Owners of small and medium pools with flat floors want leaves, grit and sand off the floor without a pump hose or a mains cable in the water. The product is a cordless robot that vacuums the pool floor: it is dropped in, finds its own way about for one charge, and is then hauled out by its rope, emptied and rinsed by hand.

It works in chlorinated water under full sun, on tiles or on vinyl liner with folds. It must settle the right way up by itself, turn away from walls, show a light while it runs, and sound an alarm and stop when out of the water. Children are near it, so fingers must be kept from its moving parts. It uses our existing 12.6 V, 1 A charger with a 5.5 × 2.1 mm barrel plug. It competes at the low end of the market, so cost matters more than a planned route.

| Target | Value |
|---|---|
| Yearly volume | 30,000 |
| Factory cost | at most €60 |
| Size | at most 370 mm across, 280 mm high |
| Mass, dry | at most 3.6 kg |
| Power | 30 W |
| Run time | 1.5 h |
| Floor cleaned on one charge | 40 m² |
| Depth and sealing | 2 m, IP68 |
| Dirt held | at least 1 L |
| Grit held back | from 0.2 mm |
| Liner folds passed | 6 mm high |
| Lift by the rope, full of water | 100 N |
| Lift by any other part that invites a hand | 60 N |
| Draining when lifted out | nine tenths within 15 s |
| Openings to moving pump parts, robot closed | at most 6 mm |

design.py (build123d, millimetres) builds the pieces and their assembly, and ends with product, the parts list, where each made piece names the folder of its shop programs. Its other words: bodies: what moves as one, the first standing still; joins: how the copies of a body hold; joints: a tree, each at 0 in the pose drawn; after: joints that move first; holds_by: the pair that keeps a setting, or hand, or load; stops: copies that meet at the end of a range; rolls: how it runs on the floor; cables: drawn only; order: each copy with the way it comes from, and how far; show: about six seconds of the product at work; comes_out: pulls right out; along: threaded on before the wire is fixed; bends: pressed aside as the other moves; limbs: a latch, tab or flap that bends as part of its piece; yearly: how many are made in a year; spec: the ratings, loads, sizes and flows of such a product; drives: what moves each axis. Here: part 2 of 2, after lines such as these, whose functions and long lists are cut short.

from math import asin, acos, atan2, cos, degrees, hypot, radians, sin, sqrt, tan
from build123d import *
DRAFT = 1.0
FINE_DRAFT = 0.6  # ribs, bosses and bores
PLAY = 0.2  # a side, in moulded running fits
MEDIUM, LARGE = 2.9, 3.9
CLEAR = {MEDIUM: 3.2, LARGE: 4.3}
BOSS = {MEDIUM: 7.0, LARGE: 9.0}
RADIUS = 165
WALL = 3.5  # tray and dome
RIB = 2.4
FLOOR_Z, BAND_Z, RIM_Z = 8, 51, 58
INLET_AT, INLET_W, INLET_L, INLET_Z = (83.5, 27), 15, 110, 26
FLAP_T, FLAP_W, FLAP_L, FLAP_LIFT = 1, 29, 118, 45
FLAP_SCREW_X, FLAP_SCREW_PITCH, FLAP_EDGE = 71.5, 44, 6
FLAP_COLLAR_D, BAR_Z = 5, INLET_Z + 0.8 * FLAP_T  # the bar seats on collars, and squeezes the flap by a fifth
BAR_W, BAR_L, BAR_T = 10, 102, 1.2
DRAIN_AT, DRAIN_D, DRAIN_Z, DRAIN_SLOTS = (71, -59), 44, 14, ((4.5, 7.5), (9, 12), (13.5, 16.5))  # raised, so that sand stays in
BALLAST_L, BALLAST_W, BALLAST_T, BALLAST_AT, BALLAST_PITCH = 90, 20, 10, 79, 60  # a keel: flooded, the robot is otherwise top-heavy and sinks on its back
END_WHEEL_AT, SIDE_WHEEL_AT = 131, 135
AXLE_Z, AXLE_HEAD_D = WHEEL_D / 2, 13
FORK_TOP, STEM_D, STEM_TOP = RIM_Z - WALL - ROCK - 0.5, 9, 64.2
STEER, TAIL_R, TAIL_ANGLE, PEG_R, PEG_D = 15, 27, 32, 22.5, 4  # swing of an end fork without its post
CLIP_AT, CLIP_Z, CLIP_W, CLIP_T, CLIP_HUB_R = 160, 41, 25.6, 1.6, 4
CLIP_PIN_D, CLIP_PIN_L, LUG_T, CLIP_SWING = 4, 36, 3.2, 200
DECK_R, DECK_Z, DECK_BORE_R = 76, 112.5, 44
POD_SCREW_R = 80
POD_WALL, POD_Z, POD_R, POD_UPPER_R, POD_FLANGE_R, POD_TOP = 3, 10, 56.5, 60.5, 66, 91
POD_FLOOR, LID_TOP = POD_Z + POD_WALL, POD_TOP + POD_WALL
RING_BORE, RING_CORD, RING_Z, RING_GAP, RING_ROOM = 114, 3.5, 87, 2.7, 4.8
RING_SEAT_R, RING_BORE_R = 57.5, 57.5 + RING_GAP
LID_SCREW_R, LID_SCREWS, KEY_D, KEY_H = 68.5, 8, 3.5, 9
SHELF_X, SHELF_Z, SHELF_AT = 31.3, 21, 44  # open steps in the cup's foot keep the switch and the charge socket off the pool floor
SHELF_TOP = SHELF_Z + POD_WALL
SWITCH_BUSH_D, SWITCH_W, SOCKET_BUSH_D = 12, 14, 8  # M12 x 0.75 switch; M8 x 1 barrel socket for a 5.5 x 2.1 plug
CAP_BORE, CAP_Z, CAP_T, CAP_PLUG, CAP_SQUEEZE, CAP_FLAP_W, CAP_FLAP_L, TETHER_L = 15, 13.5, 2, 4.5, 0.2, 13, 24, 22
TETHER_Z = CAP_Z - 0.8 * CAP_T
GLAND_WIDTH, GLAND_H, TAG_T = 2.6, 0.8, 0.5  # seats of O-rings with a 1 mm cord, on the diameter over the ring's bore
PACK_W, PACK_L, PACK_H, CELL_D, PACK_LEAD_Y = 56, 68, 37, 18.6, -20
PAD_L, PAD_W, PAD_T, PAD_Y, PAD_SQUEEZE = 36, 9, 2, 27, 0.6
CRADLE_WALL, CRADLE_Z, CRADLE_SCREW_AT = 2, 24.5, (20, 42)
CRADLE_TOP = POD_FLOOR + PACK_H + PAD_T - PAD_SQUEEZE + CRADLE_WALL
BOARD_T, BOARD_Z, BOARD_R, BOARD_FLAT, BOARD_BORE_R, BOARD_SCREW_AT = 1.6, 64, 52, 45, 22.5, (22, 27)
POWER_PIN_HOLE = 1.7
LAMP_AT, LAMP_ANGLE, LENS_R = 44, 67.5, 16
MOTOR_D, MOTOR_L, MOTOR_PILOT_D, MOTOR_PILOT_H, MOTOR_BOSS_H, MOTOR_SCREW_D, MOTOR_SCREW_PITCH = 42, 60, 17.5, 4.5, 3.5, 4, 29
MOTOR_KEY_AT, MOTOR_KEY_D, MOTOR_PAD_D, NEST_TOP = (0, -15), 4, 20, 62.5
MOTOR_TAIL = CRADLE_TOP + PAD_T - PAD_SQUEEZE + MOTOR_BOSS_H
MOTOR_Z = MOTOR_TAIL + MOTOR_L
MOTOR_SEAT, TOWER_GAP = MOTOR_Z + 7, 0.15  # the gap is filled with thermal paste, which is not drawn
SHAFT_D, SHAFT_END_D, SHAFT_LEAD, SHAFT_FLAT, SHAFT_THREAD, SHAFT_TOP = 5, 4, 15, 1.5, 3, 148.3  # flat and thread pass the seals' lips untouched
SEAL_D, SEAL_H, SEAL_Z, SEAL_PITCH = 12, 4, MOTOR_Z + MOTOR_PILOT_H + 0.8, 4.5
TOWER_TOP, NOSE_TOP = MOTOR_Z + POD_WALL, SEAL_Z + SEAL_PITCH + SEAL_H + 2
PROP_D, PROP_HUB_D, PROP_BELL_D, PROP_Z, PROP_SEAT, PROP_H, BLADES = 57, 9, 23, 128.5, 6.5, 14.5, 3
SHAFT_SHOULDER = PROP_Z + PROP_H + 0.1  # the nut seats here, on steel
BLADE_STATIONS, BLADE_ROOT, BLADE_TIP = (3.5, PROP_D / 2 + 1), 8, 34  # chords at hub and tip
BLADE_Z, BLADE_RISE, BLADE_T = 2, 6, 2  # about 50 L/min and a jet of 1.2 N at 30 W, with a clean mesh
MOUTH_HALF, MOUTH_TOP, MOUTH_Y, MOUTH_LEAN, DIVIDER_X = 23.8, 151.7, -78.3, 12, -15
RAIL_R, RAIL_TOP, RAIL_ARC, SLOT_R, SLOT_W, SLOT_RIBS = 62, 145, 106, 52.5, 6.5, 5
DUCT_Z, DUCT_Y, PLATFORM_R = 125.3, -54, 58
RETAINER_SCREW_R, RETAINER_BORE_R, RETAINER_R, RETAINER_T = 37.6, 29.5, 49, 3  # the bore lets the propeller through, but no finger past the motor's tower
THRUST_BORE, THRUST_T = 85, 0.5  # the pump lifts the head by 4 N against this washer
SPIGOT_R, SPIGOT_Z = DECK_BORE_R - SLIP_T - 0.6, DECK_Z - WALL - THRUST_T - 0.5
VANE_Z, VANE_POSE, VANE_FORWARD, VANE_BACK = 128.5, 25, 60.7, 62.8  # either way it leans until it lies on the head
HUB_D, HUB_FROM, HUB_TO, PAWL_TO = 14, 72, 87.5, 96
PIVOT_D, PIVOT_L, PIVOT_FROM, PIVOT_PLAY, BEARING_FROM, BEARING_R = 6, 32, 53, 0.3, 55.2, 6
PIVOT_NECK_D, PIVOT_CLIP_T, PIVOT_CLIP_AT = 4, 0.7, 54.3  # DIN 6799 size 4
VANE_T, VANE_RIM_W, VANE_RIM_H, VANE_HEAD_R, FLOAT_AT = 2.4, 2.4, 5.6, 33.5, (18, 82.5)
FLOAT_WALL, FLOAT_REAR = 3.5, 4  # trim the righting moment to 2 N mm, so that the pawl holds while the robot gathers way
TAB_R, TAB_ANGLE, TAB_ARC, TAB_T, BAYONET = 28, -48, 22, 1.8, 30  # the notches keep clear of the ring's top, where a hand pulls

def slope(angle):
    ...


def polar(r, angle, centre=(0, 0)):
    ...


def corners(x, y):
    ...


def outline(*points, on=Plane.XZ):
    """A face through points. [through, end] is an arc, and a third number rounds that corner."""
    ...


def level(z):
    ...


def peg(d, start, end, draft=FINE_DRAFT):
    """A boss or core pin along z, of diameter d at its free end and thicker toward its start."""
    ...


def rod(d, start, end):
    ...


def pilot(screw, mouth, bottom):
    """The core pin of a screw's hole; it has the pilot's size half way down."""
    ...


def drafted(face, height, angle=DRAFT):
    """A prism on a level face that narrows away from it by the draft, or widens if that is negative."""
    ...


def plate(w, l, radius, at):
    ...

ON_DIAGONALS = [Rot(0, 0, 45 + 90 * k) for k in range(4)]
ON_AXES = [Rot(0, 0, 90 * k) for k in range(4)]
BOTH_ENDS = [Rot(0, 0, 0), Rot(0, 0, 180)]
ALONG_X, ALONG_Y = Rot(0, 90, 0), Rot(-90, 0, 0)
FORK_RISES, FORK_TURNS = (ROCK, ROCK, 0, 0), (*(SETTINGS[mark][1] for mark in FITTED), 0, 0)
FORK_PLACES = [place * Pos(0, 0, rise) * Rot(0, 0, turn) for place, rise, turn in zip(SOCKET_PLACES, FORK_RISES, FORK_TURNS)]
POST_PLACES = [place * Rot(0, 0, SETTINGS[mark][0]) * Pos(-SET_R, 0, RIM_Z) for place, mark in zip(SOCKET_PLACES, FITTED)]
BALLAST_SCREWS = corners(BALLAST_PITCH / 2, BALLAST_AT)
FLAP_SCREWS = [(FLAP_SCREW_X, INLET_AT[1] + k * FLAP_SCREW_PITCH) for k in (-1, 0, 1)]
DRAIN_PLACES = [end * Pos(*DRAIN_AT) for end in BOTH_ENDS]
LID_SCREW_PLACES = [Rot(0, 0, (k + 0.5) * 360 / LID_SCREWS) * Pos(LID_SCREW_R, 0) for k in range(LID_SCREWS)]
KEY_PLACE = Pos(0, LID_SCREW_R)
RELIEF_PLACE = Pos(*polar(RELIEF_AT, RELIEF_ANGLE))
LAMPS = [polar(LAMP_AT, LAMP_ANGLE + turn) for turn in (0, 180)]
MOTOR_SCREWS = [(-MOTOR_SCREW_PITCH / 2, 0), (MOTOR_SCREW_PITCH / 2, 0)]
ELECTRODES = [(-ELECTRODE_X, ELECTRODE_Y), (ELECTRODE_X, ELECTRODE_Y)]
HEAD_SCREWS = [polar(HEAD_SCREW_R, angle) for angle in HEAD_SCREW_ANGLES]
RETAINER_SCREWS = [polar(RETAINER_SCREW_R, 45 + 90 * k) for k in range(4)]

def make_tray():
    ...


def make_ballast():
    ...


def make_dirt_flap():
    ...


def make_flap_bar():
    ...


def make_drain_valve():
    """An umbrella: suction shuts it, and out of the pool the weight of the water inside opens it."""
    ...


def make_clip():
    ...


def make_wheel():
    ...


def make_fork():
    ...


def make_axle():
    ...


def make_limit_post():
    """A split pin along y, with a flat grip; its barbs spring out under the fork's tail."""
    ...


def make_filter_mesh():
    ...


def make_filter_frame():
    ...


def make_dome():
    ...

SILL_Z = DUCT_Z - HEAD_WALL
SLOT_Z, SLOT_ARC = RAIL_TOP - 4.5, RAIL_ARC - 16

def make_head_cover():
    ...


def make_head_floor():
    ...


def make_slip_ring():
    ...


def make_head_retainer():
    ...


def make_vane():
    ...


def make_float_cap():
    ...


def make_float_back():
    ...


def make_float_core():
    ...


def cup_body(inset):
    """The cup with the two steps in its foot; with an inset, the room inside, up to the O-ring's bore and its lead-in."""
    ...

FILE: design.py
def make_pod_cup():
    flange, boss_foot = POD_TOP - POD_WALL, POD_TOP - 13
    with BuildPart() as cup:
        add(cup_body(0))
        with Locations(*LID_SCREW_PLACES):
            add(peg(BOSS[MEDIUM], POD_TOP, boss_foot))
            add(drafted(plate(7, RIB, 0, (-5, 0, flange + 1)), boss_foot - flange, FINE_DRAFT))
            add(pilot(MEDIUM, POD_TOP, boss_foot + 2), mode=Mode.SUBTRACT)
        # the peg that clocks the lid
        with Locations(KEY_PLACE):
            add([drafted(plate(BOSS[MEDIUM], 10, 3, (0, -1.5, POD_TOP)), -POD_WALL), peg(KEY_D, POD_TOP, POD_TOP + KEY_H, 2)])
        add(cup_body(POD_WALL), mode=Mode.SUBTRACT)
        # the switch is keyed between two ribs while its boot is tightened
        with Locations((SHELF_AT, 0)):
            add(rod(SWITCH_BUSH_D + PLAY, SHELF_Z, SHELF_TOP), mode=Mode.SUBTRACT)
            with GridLocations(0, SWITCH_W + RIB + 2 * PLAY, 1, 2):
                add(drafted(plate(SWITCH_W - 2, RIB, 0, (-1, 0, SHELF_TOP)), 4))
        # the charge socket, the collar for its cap, and the boss for the cap's tether
        with Locations((-SHELF_AT, 0)):
            add(peg(CAP_BORE + 2 * RIB, SHELF_Z, CAP_Z))
            add([peg(CAP_BORE, CAP_Z, SHELF_Z), rod(SOCKET_BUSH_D + PLAY, SHELF_Z, SHELF_TOP), rod(SOCKET_BUSH_D + GLAND_WIDTH, SHELF_Z, SHELF_Z + GLAND_H)], mode=Mode.SUBTRACT)
            with Locations((0, -TETHER_L)):
                add([peg(BOSS[MEDIUM], SHELF_Z, CAP_Z), rod(FLAP_COLLAR_D, CAP_Z, TETHER_Z)])
                add(pilot(MEDIUM, TETHER_Z, SHELF_Z + 0.5), mode=Mode.SUBTRACT)
        with Locations(*ELECTRODES):
            add([rod(3 + PLAY, POD_Z, POD_FLOOR), rod(3 + GLAND_WIDTH, POD_Z, POD_Z + GLAND_H)], mode=Mode.SUBTRACT)
        with Locations(*corners(*CRADLE_SCREW_AT)):
            add(peg(BOSS[MEDIUM] - 0.6, POD_FLOOR - 1, CRADLE_Z))
            add(pilot(MEDIUM, CRADLE_Z, POD_FLOOR + 0.5), mode=Mode.SUBTRACT)
    return cup.part


def make_pod_lid():
    tower, centring, pocket = MOTOR_D / 2 + TOWER_GAP, MOTOR_PILOT_D / 2 + 0.05, MOTOR_Z + MOTOR_PILOT_H + 0.3
    seat, nose = SEAL_D / 2, SEAL_D / 2 + 2.5
    shoulder, tip = RING_Z + RING_ROOM / 2, RING_Z - RING_ROOM / 2 - 3
    with BuildPart() as lid:
        with BuildSketch(level(POD_TOP)):
            Circle(POD_FLANGE_R)
            with Locations(*LID_SCREW_PLACES, KEY_PLACE * Rot(0, 0, 90)), Locations((-2, 0)):
                SlotCenterToCenter(4, BOSS[MEDIUM] + 1)
            with Locations(*ON_DIAGONALS), Locations((POD_SCREW_R - 10, 0)):
                SlotCenterToCenter(20, BOSS[LARGE] + 4)
            Circle(tower + 2, mode=Mode.SUBTRACT)
        extrude(amount=POD_WALL)
        with Locations(*MOTOR_SCREWS):
            add(peg(MOTOR_SCREW_D + 6, MOTOR_Z + 1, MOTOR_SEAT))
        # motor tower, with the motor's pilot and the seat of the two 5 x 12 x 4 lip seals
        revolve(outline((tower + 1, POD_TOP), (tower + POD_WALL + 0.3, POD_TOP), (tower + POD_WALL, TOWER_TOP, 3), (centring + 2.5, TOWER_TOP), (centring + 2.4, MOTOR_SEAT), (nose + 0.15, MOTOR_SEAT),
                        (nose, NOSE_TOP, 1), (SHAFT_D / 2 + 0.6, NOSE_TOP), (SHAFT_D / 2 + 0.6, NOSE_TOP - 2), (seat - 0.1, NOSE_TOP - 2), (seat, SEAL_Z), (seat + 0.3, pocket),
                        (centring, pocket), (centring + 0.04, MOTOR_Z + 0.5), (centring + 0.5, MOTOR_Z), (tower, MOTOR_Z), (tower + 0.28, POD_TOP + 1.2)), Axis.Z)
        # spigot: shoulder, O-ring seat, and the pilot that centres it
        revolve(outline((RING_BORE_R - 0.2, POD_TOP), (RING_BORE_R - 0.25, shoulder), (RING_SEAT_R + 0.02, shoulder), (RING_SEAT_R - 0.04, tip + 1.5), (RING_SEAT_R - 0.7, tip),
                        (RING_SEAT_R - 2.7, tip), (RING_SEAT_R - 2.9, POD_TOP)), Axis.Z)
        with Locations(*LID_SCREW_PLACES):
            Hole(CLEAR[MEDIUM] / 2)
        with Locations(KEY_PLACE):
            Hole(KEY_D / 2 + 2 * PLAY)
        with Locations(*ON_DIAGONALS), Locations((POD_SCREW_R, 0)):
            Hole(CLEAR[LARGE] / 2)
        with Locations(*MOTOR_SCREWS):
            add([peg(MOTOR_SCREW_D + PLAY, MOTOR_Z, MOTOR_SEAT), rod(MOTOR_SCREW_D + GLAND_WIDTH, MOTOR_SEAT - GLAND_H, MOTOR_SEAT)], mode=Mode.SUBTRACT)
        with Locations(RELIEF_PLACE):
            add([rod(SOCKET_BUSH_D + PLAY, POD_TOP, LID_TOP), rod(SOCKET_BUSH_D + GLAND_WIDTH, LID_TOP - GLAND_H, LID_TOP)], mode=Mode.SUBTRACT)
        with Locations(*LAMPS):
            add(Pos(0, 0, LID_TOP + 1.2 - LENS_R) * Solid.make_sphere(LENS_R, angle1=65))  # lens
    return lid.part


def blade_section(x, below, above):
    """A cut through the blade at x, between two heights off its chord line."""
    root, tip = BLADE_STATIONS
    half = (BLADE_ROOT + (BLADE_TIP - BLADE_ROOT) * (x - root) / (tip - root)) / 2
    return outline((-half, BLADE_Z + BLADE_RISE - below), (half, BLADE_Z - below), (half, BLADE_Z + above), (-half, BLADE_Z + BLADE_RISE + above), on=Plane.YZ.offset(x))


def make_propeller():
    bell, hub = PROP_BELL_D / 2, PROP_HUB_D / 2
    with BuildPart() as blade:
        loft([blade_section(x, BLADE_T / 2, BLADE_T / 2) for x in BLADE_STATIONS], ruled=True)
        add(rod(PROP_D, 0, PROP_H), mode=Mode.INTERSECT)
    with BuildPart() as propeller:
        # the hub is a bell over the lid's nose
        revolve(outline((0, 0), (bell, 0), (bell - 0.08, PROP_SEAT + 2.6, 1), (hub + 0.1, PROP_SEAT + 2.6), (hub, PROP_H), (0, PROP_H)), Axis.Z)
        with PolarLocations(0, BLADES):
            add(blade.part)
        add(peg(PROP_BELL_D - 4, 0, PROP_SEAT), mode=Mode.SUBTRACT)
        with BuildSketch():
            Circle(SHAFT_END_D / 2 + 0.06)
            with Locations((SHAFT_FLAT + 1.06, 0)):
                Rectangle(2, SHAFT_END_D, mode=Mode.SUBTRACT)
        extrude(amount=PROP_H, mode=Mode.SUBTRACT)
    return propeller.part


def cradle_body(inset):
    grow = CRADLE_WALL - inset
    return drafted(plate(PACK_W + 0.6 + 2 * grow, PACK_L + 0.6 + 2 * grow, 1 + grow, (0, 0, CRADLE_TOP - inset)), CRADLE_Z - CRADLE_TOP, -DRAFT)


def make_battery_cradle():
    """Holds the pack under a closed roof, on which the motor stands, wired and clocked, until the lid comes down over it."""
    nest = MOTOR_D / 2 + 0.4
    with BuildPart() as cradle:
        add(cradle_body(0))
        with BuildSketch(level(CRADLE_Z)):
            with Locations(*((x, y * 0.9) for x, y in corners(*CRADLE_SCREW_AT))):
                SlotCenterToCenter(0.2 * CRADLE_SCREW_AT[1], BOSS[MEDIUM] + 2, rotation=90)
        extrude(amount=CRADLE_WALL)
        add([cradle_body(CRADLE_WALL), drafted(plate(10, 14, 0, (PACK_W / 2, PACK_LEAD_Y, CRADLE_Z)), 10, 3)], mode=Mode.SUBTRACT)
        with Locations(*corners(*CRADLE_SCREW_AT)):
            Hole(CLEAR[MEDIUM] / 2)
        with Locations(*corners(*BOARD_SCREW_AT)):
            add(peg(BOSS[MEDIUM] - 0.6, CRADLE_TOP - 1, BOARD_Z))
            add(pilot(MEDIUM, BOARD_Z, CRADLE_TOP), mode=Mode.SUBTRACT)
        with Locations(*ON_AXES):
            add(drafted(plate(CRADLE_WALL, 10, 0, (nest + CRADLE_WALL / 2 - 0.2, 0, CRADLE_TOP)), NEST_TOP - CRADLE_TOP, 2))
        with Locations(MOTOR_KEY_AT):
            add(peg(MOTOR_KEY_D - 0.5, CRADLE_TOP - 1, MOTOR_TAIL + 3, 2))
    return cradle.part


def make_battery_pad():
    with BuildPart() as pad:
        extrude(plate(PAD_L, PAD_W, 1, (0, 0, 0)), PAD_T)
    return pad.part


def make_motor_pad():
    with BuildPart() as pad:
        add(rod(MOTOR_PAD_D, 0, PAD_T))
    return pad.part


def make_socket_cap():
    """A hollow plug on a flat: the pull flap one way, the tether with its eye the other."""
    r, bead = CAP_BORE / 2, CAP_BORE / 2 + 0.05 + CAP_SQUEEZE
    with BuildPart() as cap:
        with BuildSketch():
            Circle(r + RIB)
            with Locations((0, CAP_FLAP_L / 2)):
                SlotOverall(CAP_FLAP_L, CAP_FLAP_W, rotation=90)
            with Locations((0, -TETHER_L / 2)):
                Rectangle(4, TETHER_L)
            with Locations((0, -TETHER_L)):
                Circle(FLAP_COLLAR_D / 2 + 2.2)
                Circle((FLAP_COLLAR_D - 0.06) / 2, mode=Mode.SUBTRACT)
        extrude(amount=-CAP_T)
        revolve(outline((r - 1.4, 0), (r, 0), (bead, 1.3), (bead, 3.3), (r - 0.5, CAP_PLUG), (r - 1.4, CAP_PLUG)), Axis.Z)
    return cap.part


def make_main_board():
    with BuildPart() as board:
        with BuildSketch():
            Circle(BOARD_R)
            Rectangle(2 * BOARD_FLAT, 2 * BOARD_FLAT, mode=Mode.INTERSECT)
            Circle(BOARD_BORE_R, mode=Mode.SUBTRACT)
            with Locations(*corners(*BOARD_SCREW_AT)):
                Circle(CLEAR[MEDIUM] / 2, mode=Mode.SUBTRACT)
            with Locations(*((pin.X, pin.Y) for name in ("battery", "switch", "motor") for pin in contacts(name))):
                Circle(POWER_PIN_HOLE / 2, mode=Mode.SUBTRACT)
        extrude(amount=BOARD_T)
    return board.part


# ---------------------------------------------------------------- bought parts

def make_tapping_screw(d, length):
    head_d, head_h = round(1.9 * d, 1), 0.83 * d
    with BuildPart() as screw:
        revolve(outline((0, -length), (0.1 * d, -length), (d / 2, 0.8 * d - length), (d / 2, 0), (head_d / 2, 0), (head_d / 2, head_h, 0.42 * head_h), (0, head_h)), Axis.Z)
        with BuildSketch(level(head_h)):
            with PolarLocations(0, 2, angular_range=180):
                Rectangle(0.55 * head_d, 0.12 * head_d)
        extrude(amount=-0.5 * head_h, mode=Mode.SUBTRACT)
    return screw.part


def make_flanged_screw(d, length):
    """ISO 7380-2."""
    r, flange, high = d / 2, 1.15 * d, 0.55 * d
    with BuildPart() as screw:
        revolve(outline((0, -length), (r - 0.35, -length), (r, 0.4 - length), (r, 0), (flange, 0), (flange, 0.23 * d), (0.87 * d, 0.23 * d), [(0.7 * d, 0.43 * d), (0.43 * d, high)], (0, high)), Axis.Z)
        with BuildSketch(level(high)):
            RegularPolygon((d + 1) / 4, 6, major_radius=False)
        extrude(amount=-0.36 * d, mode=Mode.SUBTRACT)
    return screw.part


def make_washer(bore, outside, thickness):
    with BuildPart() as washer:
        add(rod(outside, 0, thickness))
        Hole(bore / 2)
    return washer.part


def make_nut(d, flats, height, collar=0.0):
    with BuildPart() as nut:
        with BuildSketch():
            RegularPolygon(flats / 2, 6, major_radius=False)
        extrude(amount=height)
        if collar:
            add(rod(flats - 0.4, height, height + collar))
        Hole(d / 2)
    return nut.part


def make_o_ring(bore, cord):
    with BuildPart() as ring:
        Torus((bore + cord) / 2, cord / 2)
    return ring.part


def make_clip_pin():
    with BuildPart() as pin:  # the knurl at one end, 4.25 across, which bites into its lug, is not drawn
        add(rod(CLIP_PIN_D, 0, CLIP_PIN_L))
        chamfer(pin.edges().filter_by(GeomType.CIRCLE), 0.4)
    return pin.part


def make_vane_pin():
    neck = PIVOT_CLIP_AT - PIVOT_FROM
    with BuildPart() as pin:  # the grooves of its outer half, which bite into the vane, are not drawn
        add(rod(PIVOT_D, 0, PIVOT_L))
        chamfer(pin.edges().filter_by(GeomType.CIRCLE), 0.4)
        add(rod(PIVOT_D + 1, neck - 0.05, neck + PIVOT_CLIP_T), mode=Mode.SUBTRACT)
        add(rod(PIVOT_NECK_D, neck - 0.05, neck + PIVOT_CLIP_T))
    return pin.part


def make_vane_clip():
    with BuildPart() as clip:
        with BuildSketch():
            Circle(4.65)
            Circle(PIVOT_NECK_D / 2, mode=Mode.SUBTRACT)
            with Locations((-3, 0)):
                Rectangle(6, 3.34, mode=Mode.SUBTRACT)
        extrude(amount=PIVOT_CLIP_T)
    return clip.part


def make_relief_vent():
    with BuildPart() as vent:
        with BuildSketch():
            RegularPolygon(6.5, 6, major_radius=False)
        extrude(amount=3)
        add([rod(11, 3, 5.5), rod(SOCKET_BUSH_D, 0, -8)])
        add(rod(4.5, -8, 1), mode=Mode.SUBTRACT)
    return vent.part


def make_lip_seal():
    r, shaft = SEAL_D / 2, SHAFT_D / 2
    with BuildPart() as seal:
        revolve(outline((shaft + 0.4, 0), (r, 0), (r, SEAL_H), (r - 1.2, SEAL_H), (r - 1.2, 1.2), (shaft + 1.4, 1.2), (shaft + 1.4, SEAL_H - 0.6), (shaft + 0.3, SEAL_H - 0.6), (shaft - 0.15, SEAL_H - 1.4)), Axis.Z)
    return seal.part


MOTOR_TAGS = [(-13.5, 0), (13.5, 0)]


def make_motor_case():
    pilot_r, boss = MOTOR_PILOT_D / 2, -MOTOR_L - MOTOR_BOSS_H
    with BuildPart() as case:
        revolve(outline((0, MOTOR_PILOT_H), (pilot_r, MOTOR_PILOT_H, 0.8), (pilot_r, 0), (MOTOR_D / 2, 0, 1), (MOTOR_D / 2, -MOTOR_L, 0.8), (pilot_r, -MOTOR_L), (pilot_r, boss), (0, boss)), Axis.Z)
        add(rod(SHAFT_D + 0.06, boss + 1, MOTOR_PILOT_H), mode=Mode.SUBTRACT)
        with Locations(*MOTOR_SCREWS):
            add(rod(MOTOR_SCREW_D, -6.5, 0), mode=Mode.SUBTRACT)
        with Locations(MOTOR_KEY_AT):
            add(rod(MOTOR_KEY_D, -MOTOR_L, 4 - MOTOR_L), mode=Mode.SUBTRACT)
        with Locations(*MOTOR_TAGS):
            add(extrude(plate(3, 0.5, 0, (0, 0, -MOTOR_L)), -4, mode=Mode.PRIVATE))
    return case.part


def make_motor_shaft():
    r, end, seat = SHAFT_D / 2, SHAFT_END_D / 2, PROP_Z + PROP_SEAT - MOTOR_Z
    tail, shoulder, top = -MOTOR_L - MOTOR_BOSS_H + 1.1, SHAFT_SHOULDER - MOTOR_Z, SHAFT_TOP - MOTOR_Z
    cone = seat - 0.5 - (r - end) / slope(SHAFT_LEAD)
    with BuildPart() as shaft:
        revolve(outline((0, tail), (r, tail), (r, cone), (end, seat - 0.5), (end, shoulder), (SHAFT_THREAD / 2, shoulder), (SHAFT_THREAD / 2, top - 0.3), (SHAFT_THREAD / 2 - 0.3, top), (0, top)), Axis.Z)
        extrude(plate(2, SHAFT_END_D, 0, (SHAFT_FLAT + 1.01, 0, seat)), shoulder - seat, mode=Mode.SUBTRACT)
    return shaft.part


def make_battery():
    with BuildPart() as pack:
        with BuildSketch(Plane.XZ):
            with Locations((0, PACK_H / 2)):
                with GridLocations((PACK_W - CELL_D) / 2, PACK_H - CELL_D, 3, 2):
                    Circle(CELL_D / 2)
                RectangleRounded(PACK_W - 3, PACK_H - 3, 8)  # sleeve
        extrude(amount=PACK_L / 2, both=True)
    return pack.part


SWITCH_TOP, SWITCH_TAGS = 20, [(0, -3), (0, 3)]


def make_switch():
    with BuildPart() as switch:
        extrude(plate(SWITCH_W, SWITCH_W, 2, (0, 0, 0)), SWITCH_TOP - 5)
        add([rod(SWITCH_BUSH_D, 0, -7.5), rod(6, 0, -11.5)])
        extrude([plate(2.8, 0.8, 0, (*tag, 0)) for tag in SWITCH_TAGS], SWITCH_TOP)
    return switch.part


def make_switch_boot():
    bore = SWITCH_BUSH_D / 2
    with BuildPart() as boot:
        with BuildSketch(level(-1)):
            RegularPolygon(7.5, 6, major_radius=False)
        extrude(amount=-4.5)
        revolve(outline((0, 0), (bore + 0.3, 0), (bore + 0.6, 0.45), (bore + 2.1, 0.45), (bore + 2.4, 0), (8.7, 0), (8.7, -1), (7, -1), (7, -5.5), (5.5, -6.5), (4.5, -10.5, 2), (0, -10.5)), Axis.Z)
        revolve(outline((0, 1), (bore, 1), (bore, -5.3), (4, -5.3), (3.3, -9), (0, -9)), Axis.Z, mode=Mode.SUBTRACT)
    return boot.part


def make_charge_socket():
    with BuildPart() as socket:
        add([rod(12.5, 0, 2), rod(SOCKET_BUSH_D, 0, -8), rod(6.5, 0, -13)])
        add(rod(5.7, 2, -7), mode=Mode.SUBTRACT)
        add(rod(2, -7, 1))
    return socket.part


def make_solder_tag():
    with BuildPart() as tag:
        with BuildSketch():
            Circle(3.2)
            with Locations((0, -4)):
                Rectangle(2.6, 4)
            Circle(1.6, mode=Mode.SUBTRACT)
        extrude(amount=TAG_T)
    return tag.part


def make_desiccant():
    with BuildPart() as sachet:
        extrude(plate(26, 8, 3, (0, 0, 0)), 30)
    return sachet.part


# Keyed connectors: ways, pitch, depth, height of the header and of the plug in it
VH3, VH2, XH2 = (3, 3.96, 8.4, 9, 13), (2, 3.96, 8.4, 9, 13), (2, 2.5, 5.8, 7, 9.5)
PLUG_GRIP = 0.06  # friction lock
# Their places on the main board: kind, centre, and the direction that the key faces
CONNECTORS = {"battery": (VH3, (37.5, -10), 0), "switch": (VH2, (37.5, 5), 0), "motor": (VH2, (0, 37.5), 90), "charger": (XH2, (-39, 0), 180),
              "electrodes": (XH2, (0, -39), 270)}


def plug_section(kind, z, tight=0):
    ways, pitch, depth = kind[:3]
    with BuildSketch() as section:
        Rectangle(depth - 2.6 + tight, (ways - 1) * pitch + 3.4 + tight)
        with Locations((depth / 2 - 1.3, 0)):
            Rectangle(1.2, 1.5)
    return Pos(0, 0, z) * section.face()


def make_header(kind):
    ways, pitch, depth, height = kind[:4]
    with BuildPart() as header:
        extrude(plate(depth, (ways - 1) * pitch + 5, 0, (0, 0, 0)), height)
        extrude(plug_section(kind, 2), height, mode=Mode.SUBTRACT)
    return header.part


def make_plug(kind):
    with BuildPart() as plug:
        extrude(plug_section(kind, 2, PLUG_GRIP), kind[4] - 2)
    return plug.part


def connector_place(name):
    _, centre, angle = CONNECTORS[name]
    return Pos(*centre, BOARD_Z + BOARD_T) * Rot(0, 0, angle)


def contacts(name):
    """Where the wires enter that connector's plug, from way 1 on."""
    ways, pitch, _, _, top = CONNECTORS[name][0]
    return [(connector_place(name) * Pos(0, (k - (ways - 1) / 2) * pitch, top)).position for k in range(ways)]


UP, DOWN, FLIP = (0, 0, 1), (0, 0, -1), Rot(180, 0, 0)

if __name__ == "__main__":
    short_screw, long_screw = make_tapping_screw(MEDIUM, 9.5), make_tapping_screw(MEDIUM, 13)
    large_screw, fork_screw = make_tapping_screw(LARGE, 16), make_tapping_screw(LARGE, 13)
    motor_screw, electrode = make_flanged_screw(MOTOR_SCREW_D, 12), make_flanged_screw(3, 8)
    electrode_ring, motor_ring, bush_ring, lip_seal = make_o_ring(3, 1), make_o_ring(MOTOR_SCREW_D, 1), make_o_ring(SOCKET_BUSH_D, 1), make_lip_seal()
    fork_washer, small_washer, solder_tag = make_washer(4.3, 12, 1), make_washer(3.2, 9, 0.8), make_solder_tag()
    m3_locknut, bush_nut = make_nut(3, 5.5, 2.4, 1.6), make_nut(SOCKET_BUSH_D, 13, 4)
    ballast, dirt_flap, flap_bar = make_ballast(), make_dirt_flap(), make_flap_bar()
    clip, clip_pin, wheel, fork, axle, limit_post = make_clip(), make_clip_pin(), make_wheel(), make_fork(), make_axle(), make_limit_post()
    battery_pad, drain_valve = make_battery_pad(), make_drain_valve()
    power_header, power_plug, signal_header, signal_plug = make_header(VH2), make_plug(VH2), make_header(XH2), make_plug(XH2)

    flap_places = [end * Pos(FLAP_SCREW_X, INLET_AT[1], INLET_Z) for end in BOTH_ENDS]

    clip_places = [place * Pos(CLIP_AT, 0, CLIP_Z) * Rot(90, 0, 0) for place in ON_DIAGONALS]
    axle_places = [place * Pos(0, 0, AXLE_Z) * ALONG_Y for place in FORK_PLACES]
    vane_place = Pos(0, 0, VANE_Z) * Rot(90 - VANE_POSE, 0, 0)
    float_place = vane_place * Pos(*FLOAT_AT)
    power, signal = ("switch", "motor"), ("charger", "electrodes")

    assembly = Compound(children=[
        Pos(0, 0, 0) * make_tray(),  # Tray-1
        *[end * Pos(0, BALLAST_AT, FLOOR_Z + WALL) * ballast for end in BOTH_ENDS],  # Ballast
        *[Pos(*at, FLOOR_Z + WALL + BALLAST_T) * small_washer for at in BALLAST_SCREWS],  # Ballast washer
        *[Pos(*at, FLOOR_Z + WALL + BALLAST_T + 0.8) * short_screw for at in BALLAST_SCREWS],  # Ballast screw
        *[place * dirt_flap for place in flap_places],  # Dirt flap
        *[place * Pos(0, 0, BAR_Z - INLET_Z) * flap_bar for place in flap_places],  # Flap bar
        *[end * Pos(*at, BAR_Z + BAR_T) * long_screw for end in BOTH_ENDS for at in FLAP_SCREWS],  # Flap screw
        *[place * Pos(0, 0, DRAIN_Z) * drain_valve for place in DRAIN_PLACES],  # Drain valve
        *[place * Pos(0, 0, AXLE_Z) * fork for place in FORK_PLACES],  # Fork
        *[place * wheel for place in axle_places],  # Wheel
        *[place * axle for place in axle_places],  # Axle
        *[place * Pos(0, 0, STEM_TOP) * fork_washer for place in FORK_PLACES],  # Fork washer
        *[place * Pos(0, 0, STEM_TOP + 1) * fork_screw for place in FORK_PLACES],  # Fork screw
        *[place * Rot(90, 0, 0) * limit_post for place in POST_PLACES],  # Limit post
        *[place * clip for place in clip_places],  # Clip
        *[place * Pos(0, 0, -CLIP_PIN_L / 2) * clip_pin for place in clip_places],  # Clip pin
        Pos(0, 0, RIM_Z) * make_filter_frame(),  # Filter frame-1
        Pos(0, 0, RIM_Z) * make_filter_mesh(),  # Filter mesh-1
        Pos(0, 0, 0) * make_dome(),  # Dome-1
        Pos(0, 0, DECK_Z) * make_slip_ring(),  # Slip ring-1
        Pos(0, 0, 0) * make_head_cover(),  # Head cover-1
        Pos(0, 0, 0) * make_head_floor(),  # Head floor-1
        *[Pos(*at, SILL_Z) * FLIP * long_screw for at in HEAD_SCREWS],  # Head screw
        Pos(0, 0, SPIGOT_Z) * make_washer(THRUST_BORE, 2 * RETAINER_R, THRUST_T),  # Thrust washer-1
        Pos(0, 0, SPIGOT_Z) * make_head_retainer(),  # Head retainer-1
        *[Pos(*at, SPIGOT_Z - RETAINER_T) * FLIP * long_screw for at in RETAINER_SCREWS],  # Retainer screw
        vane_place * make_vane(),  # Vane-1
        float_place * make_float_cap(),  # Float cap-1
        float_place * make_float_back(),  # Float back-1
        float_place * Pos(0, 0, FLOAT_WALL - FLOAT_REAR) * make_float_core(),  # Float core-1
        Pos(PIVOT_FROM, 0, VANE_Z) * ALONG_X * make_vane_pin(),  # Vane pin-1
        Pos(PIVOT_CLIP_AT, 0, VANE_Z) * ALONG_X * make_vane_clip(),  # Vane clip-1
        Pos(0, 0, 0) * make_pod_cup(),  # Pod cup-1
        Pos(0, 0, 0) * make_pod_lid(),  # Pod lid-1
        Pos(0, 0, RING_Z) * make_o_ring(RING_BORE, RING_CORD),  # Pod O-ring-1
        *[place * Pos(0, 0, LID_TOP) * long_screw for place in LID_SCREW_PLACES],  # Lid screw
        *[place * Pos(POD_SCREW_R, 0, POD_TOP) * FLIP * large_screw for place in ON_DIAGONALS],  # Pod screw
        *[Pos(0, 0, SEAL_Z + k * SEAL_PITCH) * lip_seal for k in range(2)],  # Lip seal
        Pos(0, 0, MOTOR_Z) * make_motor_case(),  # Motor case-1
        Pos(0, 0, MOTOR_Z) * make_motor_shaft(),  # Motor shaft-1
        *[Pos(*at, MOTOR_SEAT - GLAND_H / 2) * motor_ring for at in MOTOR_SCREWS],  # Motor screw O-ring
        *[Pos(*at, MOTOR_SEAT) * motor_screw for at in MOTOR_SCREWS],  # Motor screw
        Pos(0, 0, CRADLE_TOP) * make_motor_pad(),  # Motor pad-1
        Pos(0, 0, PROP_Z) * make_propeller(),  # Propeller-1
        Pos(0, 0, SHAFT_SHOULDER) * m3_locknut,  # Propeller nut-1
        RELIEF_PLACE * Pos(0, 0, LID_TOP) * make_relief_vent(),  # Relief vent-1
        RELIEF_PLACE * Pos(0, 0, LID_TOP - GLAND_H / 2) * bush_ring,  # Vent O-ring-1
        RELIEF_PLACE * Pos(0, 0, POD_TOP) * FLIP * bush_nut,  # Vent nut-1
        Pos(SHELF_AT, 0, SHELF_TOP) * make_switch(),  # Switch-1
        Pos(SHELF_AT, 0, SHELF_Z) * make_switch_boot(),  # Switch boot-1
        Pos(-SHELF_AT, 0, SHELF_Z) * FLIP * make_charge_socket(),  # Charge socket-1
        Pos(-SHELF_AT, 0, SHELF_Z + GLAND_H / 2) * bush_ring,  # Socket O-ring-1
        Pos(-SHELF_AT, 0, SHELF_TOP) * bush_nut,  # Socket nut-1
        Pos(-SHELF_AT, 0, CAP_Z) * make_socket_cap(),  # Socket cap-1
        Pos(-SHELF_AT, -TETHER_L, TETHER_Z) * FLIP * small_washer,  # Tether washer-1
        Pos(-SHELF_AT, -TETHER_L, TETHER_Z - 0.8) * FLIP * short_screw,  # Tether screw-1
        *[Pos(*at, POD_Z + GLAND_H / 2) * electrode_ring for at in ELECTRODES],  # Electrode O-ring
        *[Pos(*at, POD_Z) * FLIP * electrode for at in ELECTRODES],  # Electrode
        *[Pos(*at, POD_FLOOR) * solder_tag for at in ELECTRODES],  # Solder tag
        *[Pos(*at, POD_FLOOR + TAG_T) * m3_locknut for at in ELECTRODES],  # Electrode nut
        Pos(0, 0, POD_FLOOR) * make_battery(),  # Battery-1
        *[Pos(0, y, POD_FLOOR + PACK_H) * battery_pad for y in (PAD_Y, -PAD_Y)],  # Battery pad
        Pos(0, 0, 0) * make_battery_cradle(),  # Battery cradle-1
        *[Pos(*at, CRADLE_Z + CRADLE_WALL) * short_screw for at in corners(*CRADLE_SCREW_AT)],  # Cradle screw
        Pos(0, CRADLE_SCREW_AT[1], POD_FLOOR) * make_desiccant(),  # Desiccant-1
        Pos(0, 0, BOARD_Z) * make_main_board(),  # Main board-1
        *[Pos(*at, BOARD_Z + BOARD_T) * short_screw for at in corners(*BOARD_SCREW_AT)],  # Board screw
        connector_place("battery") * make_header(VH3),  # Battery header-1
        connector_place("battery") * make_plug(VH3),  # Battery plug-1
        *[connector_place(name) * power_header for name in power],  # Power header
        *[connector_place(name) * power_plug for name in power],  # Power plug
        *[connector_place(name) * signal_header for name in signal],  # Signal header
        *[connector_place(name) * signal_plug for name in signal],  # Signal plug
    ])


def copies(name, count):
    return [f"{name}-{k + 1}" for k in range(count)]


def made(name, material, finish, **more):
    return {name: {"folder": name.lower().replace(" ", "_"), "material": material, "finish": finish, **more}}


def bought(what, *names, **more):
    return {name: {"bought": what, **more} for name in names}


def put(names, way=None, travel=0, **more):
    return {"put": [names] if isinstance(names, str) else names, **({"from": list(way), "travel": travel} if way else {}), **more}


def thread(male, d, pitch, at, start, end):
    return {"male": male, "d": d, "pitch": pitch, "from": [*at, start], "to": [*at, end]}


def wire(d, colour, *points):
    return {"d": d, "finish": f"{colour} plastic", "through": [["top", [round(v, 2) for v in at], list(way)] for at, way in points]}


def over_the_edge(name, way):
    """The last part of a wire: up past the main board's edge, over, and down into its plug."""
    end, out = contacts(name)[way], Vector(*polar(1, CONNECTORS[name][2]))
    reach = 12.4 if CONNECTORS[name][0] is not XH2 else 10
    rise = end + out * reach
    return [((rise.X, rise.Y, BOARD_Z - 2), UP), (rise, UP), (end + out * reach / 2 + Vector(0, 0, reach / 2), tuple(-out)), (end, DOWN)]


def under_the_board(tag, way):
    """A motor wire runs over the cradle's roof and under the main board to its edge."""
    z = MOTOR_TAIL - 2.5
    return [((tag[0], tag[1] + 0.25, z), (0, 1, 0)), ((tag[0], 26, z), (0, 1, 0)), ((contacts("motor")[way].X, 43, z), (0, 1, 0)), *over_the_edge("motor", way)]


WHITE, BLACK = "#d4d4d6 plastic", "#1c1c1e plastic"
STAINLESS = {"material": "stainless steel 316", "finish": "stainless steel"}
NITRILE = {"material": "rubber NBR", "finish": "black rubber"}
NYLON = {"material": "PA6", "finish": "white plastic"}
POWER_WIRE, SIGNAL_WIRE = 2, 1.3  # 0.75 and 0.25 mm2
CLIP_AXES = [(*polar(1, 135 + 90 * k), 0) for k in range(4)]
CLIP_PIVOTS = [(*polar(CLIP_AT, 45 + 90 * k), CLIP_Z) for k in range(4)]
WHEELS = ("front", "rear", "left", "right")
VANE_FRONT = (0, -cos(radians(VANE_POSE)), sin(radians(VANE_POSE)))
VANE_UP = (0, sin(radians(VANE_POSE)), cos(radians(VANE_POSE)))
FLOAT_CENTRE = list((Pos(0, 0, VANE_Z) * Rot(90 - VANE_POSE, 0, 0) * Pos(*FLOAT_AT)).position)
FORWARD, UPRIGHT, LEANING = VANE_POSE - VANE_FORWARD, VANE_POSE, VANE_POSE + VANE_BACK
CAUGHT = 89.1  # the swivel's angle when the pawl lies against the first post
LIFT, POST_PULL = 70, 20
FLAP_ROOT = BAR_W / 2 + 0.5
MOTOR = "brushed DC motor 755, 12 V 30 W 3000 rpm, with 90 C thermal cut-out, 5 mm stainless shaft stepped to 4 mm with flat and M3 end"

product = {
    "name": "Cordless saucer pool cleaner",
    "yearly": 30000,
    "pieces": {
        **made("Tray", "ASA", WHITE),
        **made("Ballast", "stainless steel 316", "stainless steel"),
        **made("Dirt flap", "silicone", "light grey rubber"),
        **made("Flap bar", "stainless steel 316", "stainless steel"),
        **made("Drain valve", "silicone", "light grey rubber"),
        **made("Fork", "PP-GF30", BLACK),
        **made("Wheel", "PP", BLACK),
        **made("Axle", "acetal (POM)", BLACK),
        **made("Limit post", "acetal (POM)", BLACK, flexible=True),
        **made("Clip", "acetal (POM)", BLACK, flexible=True),
        **made("Filter frame", "PP-GF30", WHITE),
        **made("Filter mesh", "fabric", "light grey fabric"),  # polyester, 180 micron
        **made("Dome", "PC", "#1410d2 clear plastic"),
        **made("Slip ring", "acetal (POM)", "white plastic"),
        **made("Head cover", "ASA", WHITE),
        **made("Head floor", "ASA", WHITE),
        **made("Head retainer", "acetal (POM)", "white plastic"),
        **made("Vane", "ASA", WHITE),
        **made("Float cap", "ASA", WHITE),
        **made("Float back", "ASA", WHITE),
        **made("Float core", "foam", "white foam"),
        **made("Pod cup", "PC-ABS V0", WHITE),
        **made("Pod lid", "PC V0", "clear"),
        **made("Propeller", "PP-GF30", BLACK),
        **made("Battery cradle", "ABS V0", "dark grey plastic"),
        **made("Battery pad", "foam", "black foam"),
        **made("Motor pad", "foam", "black foam"),
        **made("Socket cap", "silicone", "black rubber"),
        **made("Main board", "FR4", "green"),
        **bought("TAPPING 2.9x13", "Flap screw", "Head screw", "Retainer screw", "Lid screw", **STAINLESS),
        **bought("TAPPING 2.9x9.5", "Cradle screw", "Board screw", "Ballast screw", "Tether screw", **STAINLESS),
        **bought("TAPPING 3.9x13", "Fork screw", **STAINLESS),
        **bought("TAPPING 3.9x16", "Pod screw", **STAINLESS),
        **bought("flanged button head screw M3 x 8, A4, with nylon locking patch", "Electrode", threads=[thread(True, 3, 0.5, (0, 0), 0, -8)], **STAINLESS),
        **bought("flanged button head screw M4 x 12, A4, with nylon locking patch", "Motor screw", threads=[thread(True, MOTOR_SCREW_D, 0.7, (0, 0), 0, -12)], **STAINLESS),
        **bought("wide washer ISO 7093 4.3 x 12 x 1", "Fork washer", **STAINLESS),
        **bought("wide washer ISO 7093 3.2 x 9 x 0.8", "Ballast washer", "Tether washer", **STAINLESS),
        **bought("PTFE flat washer 85 x 98 x 0.5", "Thrust washer", material="PTFE", finish="white plastic", grams=2),
        **bought("ISO10511 M3", "Electrode nut", "Propeller nut", **STAINLESS),
        **bought("ISO4035 M8x1", "Socket nut", "Vent nut", **STAINLESS),
        **bought("hinge pin 4 x 36, knurled at one end", "Clip pin", material="stainless steel 316", finish="blackened steel"),
        **bought("grooved pin with neck DIN 1469 A, 6 x 32", "Vane pin", **STAINLESS),
        **bought("DIN6799 4", "Vane clip", **STAINLESS),
        **bought("pressure relief vent M8 x 1, IP68, opens at 0.3 bar", "Relief vent", grams=5, threads=[thread(True, SOCKET_BUSH_D, 1, (0, 0), 0, -8)], **STAINLESS),
        **bought("ORING 114x3.5", "Pod O-ring", **NITRILE),
        **bought("ORING 3x1", "Electrode O-ring", **NITRILE),
        **bought("ORING 4x1", "Motor screw O-ring", **NITRILE),
        **bought("ORING 8x1", "Socket O-ring", "Vent O-ring", **NITRILE),
        **bought("rotary shaft lip seal 5 x 12 x 4 NBR, stainless spring", "Lip seal", grams=0.6, **NITRILE),
        **bought(MOTOR, "Motor case", material="steel DC01", finish="zinc steel", grams=285, threads=[thread(False, MOTOR_SCREW_D, 0.7, at, 0, -6.5) for at in MOTOR_SCREWS]),
        **bought(MOTOR, "Motor shaft", grams=13, threads=[thread(True, SHAFT_THREAD, 0.5, (0, 0), SHAFT_SHOULDER - MOTOR_Z, SHAFT_TOP - MOTOR_Z)], **STAINLESS),
        **bought("lithium-ion battery pack 3S2P 18650, 11.1 V 5000 mAh, with protection board, balancer and NTC thermistor", "Battery", material="PVC", finish="#2d6fc4 plastic", grams=300),
        **bought("latching push switch M12, 24 V 8 A", "Switch", material="PA6", finish="black plastic", grams=8, threads=[thread(True, SWITCH_BUSH_D, 0.75, (0, 0), 0, -7.5)]),
        **bought("sealing boot with sealing rib and moulded-in hexagon nut M12 x 0.75, IP68", "Switch boot", material="silicone", finish="red rubber", grams=3, threads=[thread(False, SWITCH_BUSH_D, 0.75, (0, 0), 0, -5.3)]),
        **bought("potted DC socket 5.5 x 2.1, M8 x 1, IP68, 3 A", "Charge socket", grams=4, threads=[thread(True, SOCKET_BUSH_D, 1, (0, 0), 0, -8)], **STAINLESS),
        **bought("solder tag M3, tinned brass", "Solder tag", material="brass C260", finish="tin"),
        **bought("silica gel sachet 5 g", "Desiccant", material="fabric", finish="white fabric", grams=5),
        **bought("keyed connector header, 3 ways at 3.96, 10 A", "Battery header", grams=1.2, **NYLON),
        **bought("keyed connector plug, 3 ways at 3.96, 10 A", "Battery plug", grams=1.2, **NYLON),
        **bought("keyed connector header, 2 ways at 3.96, 10 A", "Power header", grams=0.8, **NYLON),
        **bought("keyed connector plug, 2 ways at 3.96, 10 A", "Power plug", grams=0.8, **NYLON),
        **bought("keyed connector header, 2 ways at 2.5, 3 A", "Signal header", grams=0.3, **NYLON),
        **bought("keyed connector plug, 2 ways at 2.5, 3 A", "Signal plug", grams=0.3, **NYLON),
    },
    "bodies": {
        "tray": ["Tray-1"],
        "top": ["Dome-1", "Slip ring-1", "Pod cup-1", "Pod lid-1", "Pod O-ring-1", "Motor case-1", "Motor pad-1", "Relief vent-1", "Vent O-ring-1", "Vent nut-1", "Switch-1", "Switch boot-1",
                "Charge socket-1", "Socket O-ring-1", "Socket nut-1", "Socket cap-1", "Tether washer-1", "Tether screw-1", "Battery-1",
                "Battery cradle-1", "Desiccant-1", "Main board-1", "Battery header-1", "Battery plug-1", *copies("Lid screw", LID_SCREWS),
                *(copy for name in ("Pod screw", "Cradle screw", "Board screw") for copy in copies(name, 4)),
                *(copy for name in ("Lip seal", "Motor screw O-ring", "Motor screw", "Electrode O-ring", "Electrode", "Solder tag", "Electrode nut",
                                    "Battery pad", "Power header", "Power plug", "Signal header", "Signal plug") for copy in copies(name, 2))],
        "rotor": ["Motor shaft-1", "Propeller-1", "Propeller nut-1"],
        "head": ["Head cover-1", "Head floor-1", "Thrust washer-1", "Head retainer-1", *copies("Head screw", 4), *copies("Retainer screw", 4)],
        "vane": ["Vane-1", "Vane pin-1", "Vane clip-1", "Float cap-1", "Float back-1", "Float core-1"],
        **{f"{WHEELS[k]} fork": [f"{name}-{k + 1}" for name in ("Fork", "Axle", "Fork washer", "Fork screw")] for k in range(2)},
        **{f"{WHEELS[k]} post": [f"Limit post-{k + 1}"] for k in range(2)},
        **{f"{WHEELS[k]} wheel": [f"Wheel-{k + 1}"] for k in range(4)},
        **{f"clip {k + 1}": [f"Clip-{k + 1}"] for k in range(4)},
    },
    "joins": [
        *([pin, "Tray-1", "press"] for pin in copies("Clip pin", 4)),
        *([axle, fork, "snap"] for axle, fork in zip(copies("Axle", 4), copies("Fork", 4))),
        *([valve, "Tray-1", "snap"] for valve in copies("Drain valve", 2)),
        ["Filter frame-1", "Filter mesh-1", "overmould"],
        ["Filter frame-1", "Tray-1", "rests"],
        ["Vane pin-1", "Vane-1", "press"],
        ["Vane clip-1", "Vane pin-1", "snap"],
        ["Float cap-1", "Float back-1", "weld"],
        ["Float cap-1", "Vane-1", "snap"],  # a bayonet whose tabs click over two detents
        *([seal, "Pod lid-1", "press"] for seal in copies("Lip seal", 2)),
        ["Pod O-ring-1", "Pod lid-1", "press"],  # stretched onto the spigot
        ["Socket cap-1", "Pod cup-1", "press"],
        ["Desiccant-1", "Pod cup-1", "glue"],  # double-sided tape
        *([pad, "Battery cradle-1", "glue"] for pad in ("Motor pad-1", *copies("Battery pad", 2))),
        *([header, "Main board-1", "solder"] for header in ("Battery header-1", *copies("Power header", 2), *copies("Signal header", 2))),
        *([f"{kind} plug-{k + 1}", f"{kind} header-{k + 1}", "press"] for kind, count in (("Battery", 1), ("Power", 2), ("Signal", 2)) for k in range(count)),  # sprung contacts and a lock ramp
    ],
    "joints": [
        *({"name": f"clip {k + 1}", "type": "hinge", "on": "tray", "moves": f"clip {k + 1}", "at": CLIP_PIVOTS[k], "axis": CLIP_AXES[k], "range": [0, CLIP_SWING], "holds_by": [f"Clip-{k + 1}", "Dome-1"]} for k in range(4)),
        {"name": "open", "type": "slide", "on": "tray", "moves": "top", "at": [0, 0, RIM_Z], "axis": UP, "range": [0, LIFT], "comes_out": True, "holds_by": "hand", "after": {f"clip {k + 1}": 90 for k in range(4)}},
        {"name": "propeller", "type": "hinge", "on": "top", "moves": "rotor", "at": [0, 0, MOTOR_Z], "axis": UP},
        {"name": "swivel", "type": "hinge", "on": "top", "moves": "head", "at": [0, 0, DECK_Z], "axis": UP, "after": {"vane": UPRIGHT}, "holds_by": "load"},  # swirl drives it, and the pawl stops it at each post
        {"name": "vane", "type": "hinge", "on": "head", "moves": "vane", "at": [HUB_FROM + 6, 0, VANE_Z], "axis": [1, 0, 0], "range": [FORWARD, LEANING], "holds_by": "posed"},
        *({"name": f"{WHEELS[k]} post", "type": "slide", "on": "tray", "moves": f"{WHEELS[k]} post", "at": list(place.position), "axis": UP, "range": [0, POST_PULL],
           "comes_out": True, "after": {"open": LIFT}, "holds_by": [f"Limit post-{k + 1}", f"Fork-{k + 1}"]} for k, place in enumerate(POST_PLACES)),
        *({"name": f"{WHEELS[k]} steering", "type": "hinge", "on": "tray", "moves": f"{WHEELS[k]} fork", "at": [side * END_WHEEL_AT, 0, RIM_Z], "axis": UP, "range": [-STEER - FORK_TURNS[k], STEER - FORK_TURNS[k]],
           "after": {"open": LIFT, f"{WHEELS[k]} post": POST_PULL}, "holds_by": [f"Limit post-{k + 1}", f"Fork-{k + 1}"]} for k, side in enumerate((1, -1))),
        *({"name": f"{WHEELS[k]} wheel", "type": "hinge", "on": f"{WHEELS[k]} fork" if k < 2 else "tray", "moves": f"{WHEELS[k]} wheel", "at": list(place.position + Vector(0, 0, AXLE_Z)),
           "axis": [*polar(1, 90 + FORK_TURNS[k]), 0]} for k, place in enumerate(FORK_PLACES)),
    ],
    "stops": [
        *({"joint": "vane", "at": at, "between": ["Vane-1", "Head cover-1"]} for at in (FORWARD, LEANING)),
        *({"joint": f"{WHEELS[k]} post", "at": 0, "between": [f"Limit post-{k + 1}", "Tray-1"]} for k in range(2)),
        *({"joint": f"{WHEELS[k]} steering", "at": at - FORK_TURNS[k], "between": [f"Fork-{k + 1}", "Tray-1"]} for k in range(2) for at in (-STEER, STEER)),
    ],
    "bends": [*([clip, "Dome-1"] for clip in copies("Clip", 4)), *([f"Limit post-{k + 1}", f"Fork-{k + 1}"] for k in range(2))],
    "limbs": [{"name": f"{WHEELS[k]} flap", "of": f"Dirt flap-{k + 1}", "box": [[FLAP_ROOT, -FLAP_L / 2 - 1, -1], [FLAP_W, FLAP_L / 2 + 1, FLAP_T + 1]],
               "at": [side * (FLAP_SCREW_X + FLAP_ROOT), side * INLET_AT[1], INLET_Z + FLAP_T / 2], "axis": [0, -side, 0], "range": [0, FLAP_LIFT]} for k, side in enumerate((1, -1))],
    "drives": [{"joint": "propeller", "by": ["Motor case-1", "Motor shaft-1"], "rated": 0.07, "peak": 0.25, "speed": 18000, "brake": False}],
    "rolls": {"along": [1, 0, 0], "wheels": [[f"{WHEELS[k]} wheel", f"Wheel-{k + 1}"] for k in range(4)]},
    # Pack rail: 9 to 12.6 V, 2.7 A running, from the 3S2P pack (J1) through the 4 A slow fuse F1 and the latching switch (J2), which cuts the motor.
    # Motor: pack rail, MOSFET Q1 with shunt and freewheel diode, J3. A stall draws 10 to 13 A, which opens F1 if Q1 doesn't; the motor has its own thermal cut-out.
    # Charger: 12.6 V, 1 A, from the socket (J4) through the 2 A fuse F2 and the back-to-back MOSFETs Q3 and Q4 to the fused side of the pack. They are open unless the controller closes them.
    # Control rail: 12 V, 90 mA, from the switch or from the charger, each through a silicon diode. It feeds the two LEDs on the board (MOSFET Q2) and U1.
    # Logic rail: 5 V, 40 mA, from U1: controller, buzzer, pack thermistor (J1) and water electrodes (J5).
    # The controller runs the motor when wet, and stops it when dry, flat, on charge, over 4 A for half a second, or over 9 A once started. It charges only from 0 to 45 C and from a charger under 13 V, and opens Q3 and Q4 each second to measure it.
    "cables": [
        *(wire(d, colour, ((PACK_W / 2 - 1.5, PACK_LEAD_Y + 4 * (k - 1), POD_FLOOR + PACK_H / 2), (1, 0, 0)), ((39, PACK_LEAD_Y + 4 * (k - 1), 41), UP), *over_the_edge("battery", k))
          for k, (d, colour) in enumerate(((POWER_WIRE, "black"), (SIGNAL_WIRE, "yellow"), (POWER_WIRE, "red")))),
        *(wire(POWER_WIRE, "red", ((SHELF_AT + x, y, SHELF_TOP + SWITCH_TOP), UP), *over_the_edge("switch", k)) for k, (x, y) in enumerate(SWITCH_TAGS)),
        *(wire(POWER_WIRE, colour, *under_the_board(tag, k)) for k, (colour, tag) in enumerate(zip(("red", "blue"), MOTOR_TAGS[::-1]))),
        *(wire(SIGNAL_WIRE, colour, ((-SHELF_AT, y, SHELF_Z + 13), UP), *over_the_edge("charger", k)) for k, (colour, y) in enumerate((("red", 2), ("black", -2)))),
        *(wire(SIGNAL_WIRE, "white", ((x, y - 5.3, POD_FLOOR + TAG_T), UP), *over_the_edge("electrodes", k)) for k, (x, y) in enumerate(ELECTRODES)),
    ],
    "order": [
        {"group": "lid", "steps": [
            put("Pod lid-1"), put("Lip seal-2", DOWN, 55), put("Lip seal-1", DOWN, 50), put("Vent O-ring-1", UP, 15), put("Relief vent-1", UP, 20), put("Vent nut-1", DOWN, 20), put("Pod O-ring-1", DOWN, 15)]},
        {"group": "board", "steps": [put("Main board-1"), put(["Battery header-1", *copies("Power header", 2), *copies("Signal header", 2)], UP, 15)]},
        {"group": "cradle", "steps": [put("Battery cradle-1"), put(copies("Battery pad", 2), DOWN, 35), put("Motor pad-1", UP, 15)]},
        {"group": "pod", "steps": [
            put("Pod cup-1"), put("Switch-1", UP, 90), put("Switch boot-1", DOWN, 20), put("Socket O-ring-1", DOWN, 20), put("Charge socket-1", DOWN, 30), put("Socket nut-1", UP, 80),
            put("Socket cap-1", DOWN, 15), put("Tether washer-1", DOWN, 10), put("Tether screw-1", DOWN, 20),
            put(copies("Electrode O-ring", 2), DOWN, 10), put(copies("Electrode", 2), DOWN, 20), put(copies("Solder tag", 2), UP, 90), put(copies("Electrode nut", 2), UP, 90),
            put("Battery-1", UP, 90), put("@cradle", UP, 80), put(copies("Cradle screw", 4), UP, 85), put("Desiccant-1", UP, 90), put(["Motor case-1", "Motor shaft-1"], UP, 50),
            put("@board", UP, 90), put(copies("Board screw", 4), UP, 45), put(["Battery plug-1", *copies("Power plug", 2), *copies("Signal plug", 2)], UP, 35),
            put("@lid", UP, 70), put(copies("Motor screw O-ring", 2), UP, 20), put(copies("Motor screw", 2), UP, 30), put(copies("Lid screw", LID_SCREWS), UP, 25),
            put("Propeller-1", UP, 30), put("Propeller nut-1", UP, 20)]},
        {"group": "float", "steps": [put("Float back-1"), put("Float core-1", VANE_FRONT, 15), put("Float cap-1", VANE_FRONT, 15)]},
        {"group": "vane", "steps": [put("Vane-1"), put("Vane pin-1", (-1, 0, 0), 20), put("@float", [-v for v in VANE_FRONT], 20, turn={"at": FLOAT_CENTRE, "axis": VANE_FRONT, "angle": BAYONET})]},
        {"group": "head", "steps": [put("Head cover-1"), put("@vane", (1, 0, 0), 25), put("Vane clip-1", DOWN, 20), put("Head floor-1", DOWN, 40), put(copies("Head screw", 4), DOWN, 35)]},
        {"group": "top", "steps": [
            put("Dome-1"), put("Slip ring-1", UP, 25), put("@head", UP, 30), put("Thrust washer-1", DOWN, 60), put("Head retainer-1", DOWN, 60), put(copies("Retainer screw", 4), DOWN, 70),
            put("@pod", DOWN, 100), put(copies("Pod screw", 4), DOWN, 60)]},
        *({"group": f"wheel unit {k + 1}", "steps": [put(f"Fork-{k + 1}"), put(f"Wheel-{k + 1}", DOWN, 45), put(f"Axle-{k + 1}", (*polar((-1) ** k, 90 + FORK_TURNS[k]), 0), 40)]} for k in range(4)),
        {"group": "filter", "steps": [put("Filter mesh-1"), put("Filter frame-1", UP, 10)]},
        put("Tray-1"), put(copies("Ballast", 2), UP, 60), put(copies("Ballast washer", 4), UP, 50), put(copies("Ballast screw", 4), UP, 60),
        put(copies("Drain valve", 2), DOWN, 20), put(copies("Dirt flap", 2), UP, 50), put(copies("Flap bar", 2), UP, 50), put(copies("Flap screw", 6), UP, 60),
        *(put(f"@wheel unit {k + 1}", DOWN, 70) for k in range(4)), put(copies("Fork washer", 4), UP, 15), put(copies("Fork screw", 4), UP, 25), put(copies("Limit post", 2), UP, 20),
        put("@filter", UP, 20), put("@top", UP, 70),
        *(step for k in range(4) for step in (put(f"Clip-{k + 1}", (*polar(1, 45 + 90 * k), 0), 25, turn={"at": CLIP_PIVOTS[k], "axis": CLIP_AXES[k], "angle": 45}), put(f"Clip pin-{k + 1}", CLIP_AXES[k], 50))),
    ],
    "show": [
        {"light": True, "move": {"propeller": 360, "vane": UPRIGHT, "front flap": FLAP_LIFT, "rear flap": FLAP_LIFT}, "seconds": 0.6},
        {"move": {"propeller": 1080, "swivel": CAUGHT, "vane": LEANING}, "seconds": 0.8},
        {"move": {"propeller": 2520, "roll": -260}, "seconds": 1.4, "steady": True},
        {"move": {"propeller": 3240, "vane": UPRIGHT}, "seconds": 0.6},
        {"move": {"propeller": 3600, "swivel": CAUGHT + 30}, "seconds": 0.3, "steady": True},
        {"move": {"propeller": 4680, "swivel": CAUGHT + 180, "vane": LEANING}, "seconds": 1, "steady": True},
        {"move": {"propeller": 6120, "roll": 0}, "seconds": 1.4, "steady": True},
    ],
    "spec": {
        "size": [2 * RADIUS, 2 * RADIUS, None], "grams": 3200,
        "volts": 12.6, "watts": 30, "ip": 68, "run_hours": 1.5,
        "loads": [{"on": "Head cover-1", "newtons": 100, "way": UP, "at": [0, SLOT_R + SLOT_W / 2, SLOT_Z - 5]},  # the tow rope, with the robot full of water
                  {"on": "Vane-1", "newtons": 60, "way": VANE_UP, "at": list(Vector(FLOAT_CENTRE) + Vector(VANE_UP) * (VANE_HEAD_R - 1))}],  # lifted out by the vane
        "flows": [{"of": "water", "bar": 0.2, "in": [*INLET_AT, FLOOR_Z + 4], "out": [4, MOUTH_Y + 8, DUCT_Z + 10], "open": {"front flap": FLAP_LIFT}, "bore": 12}],  # 2 m deep; the pump adds 0.03 bar
    },
}
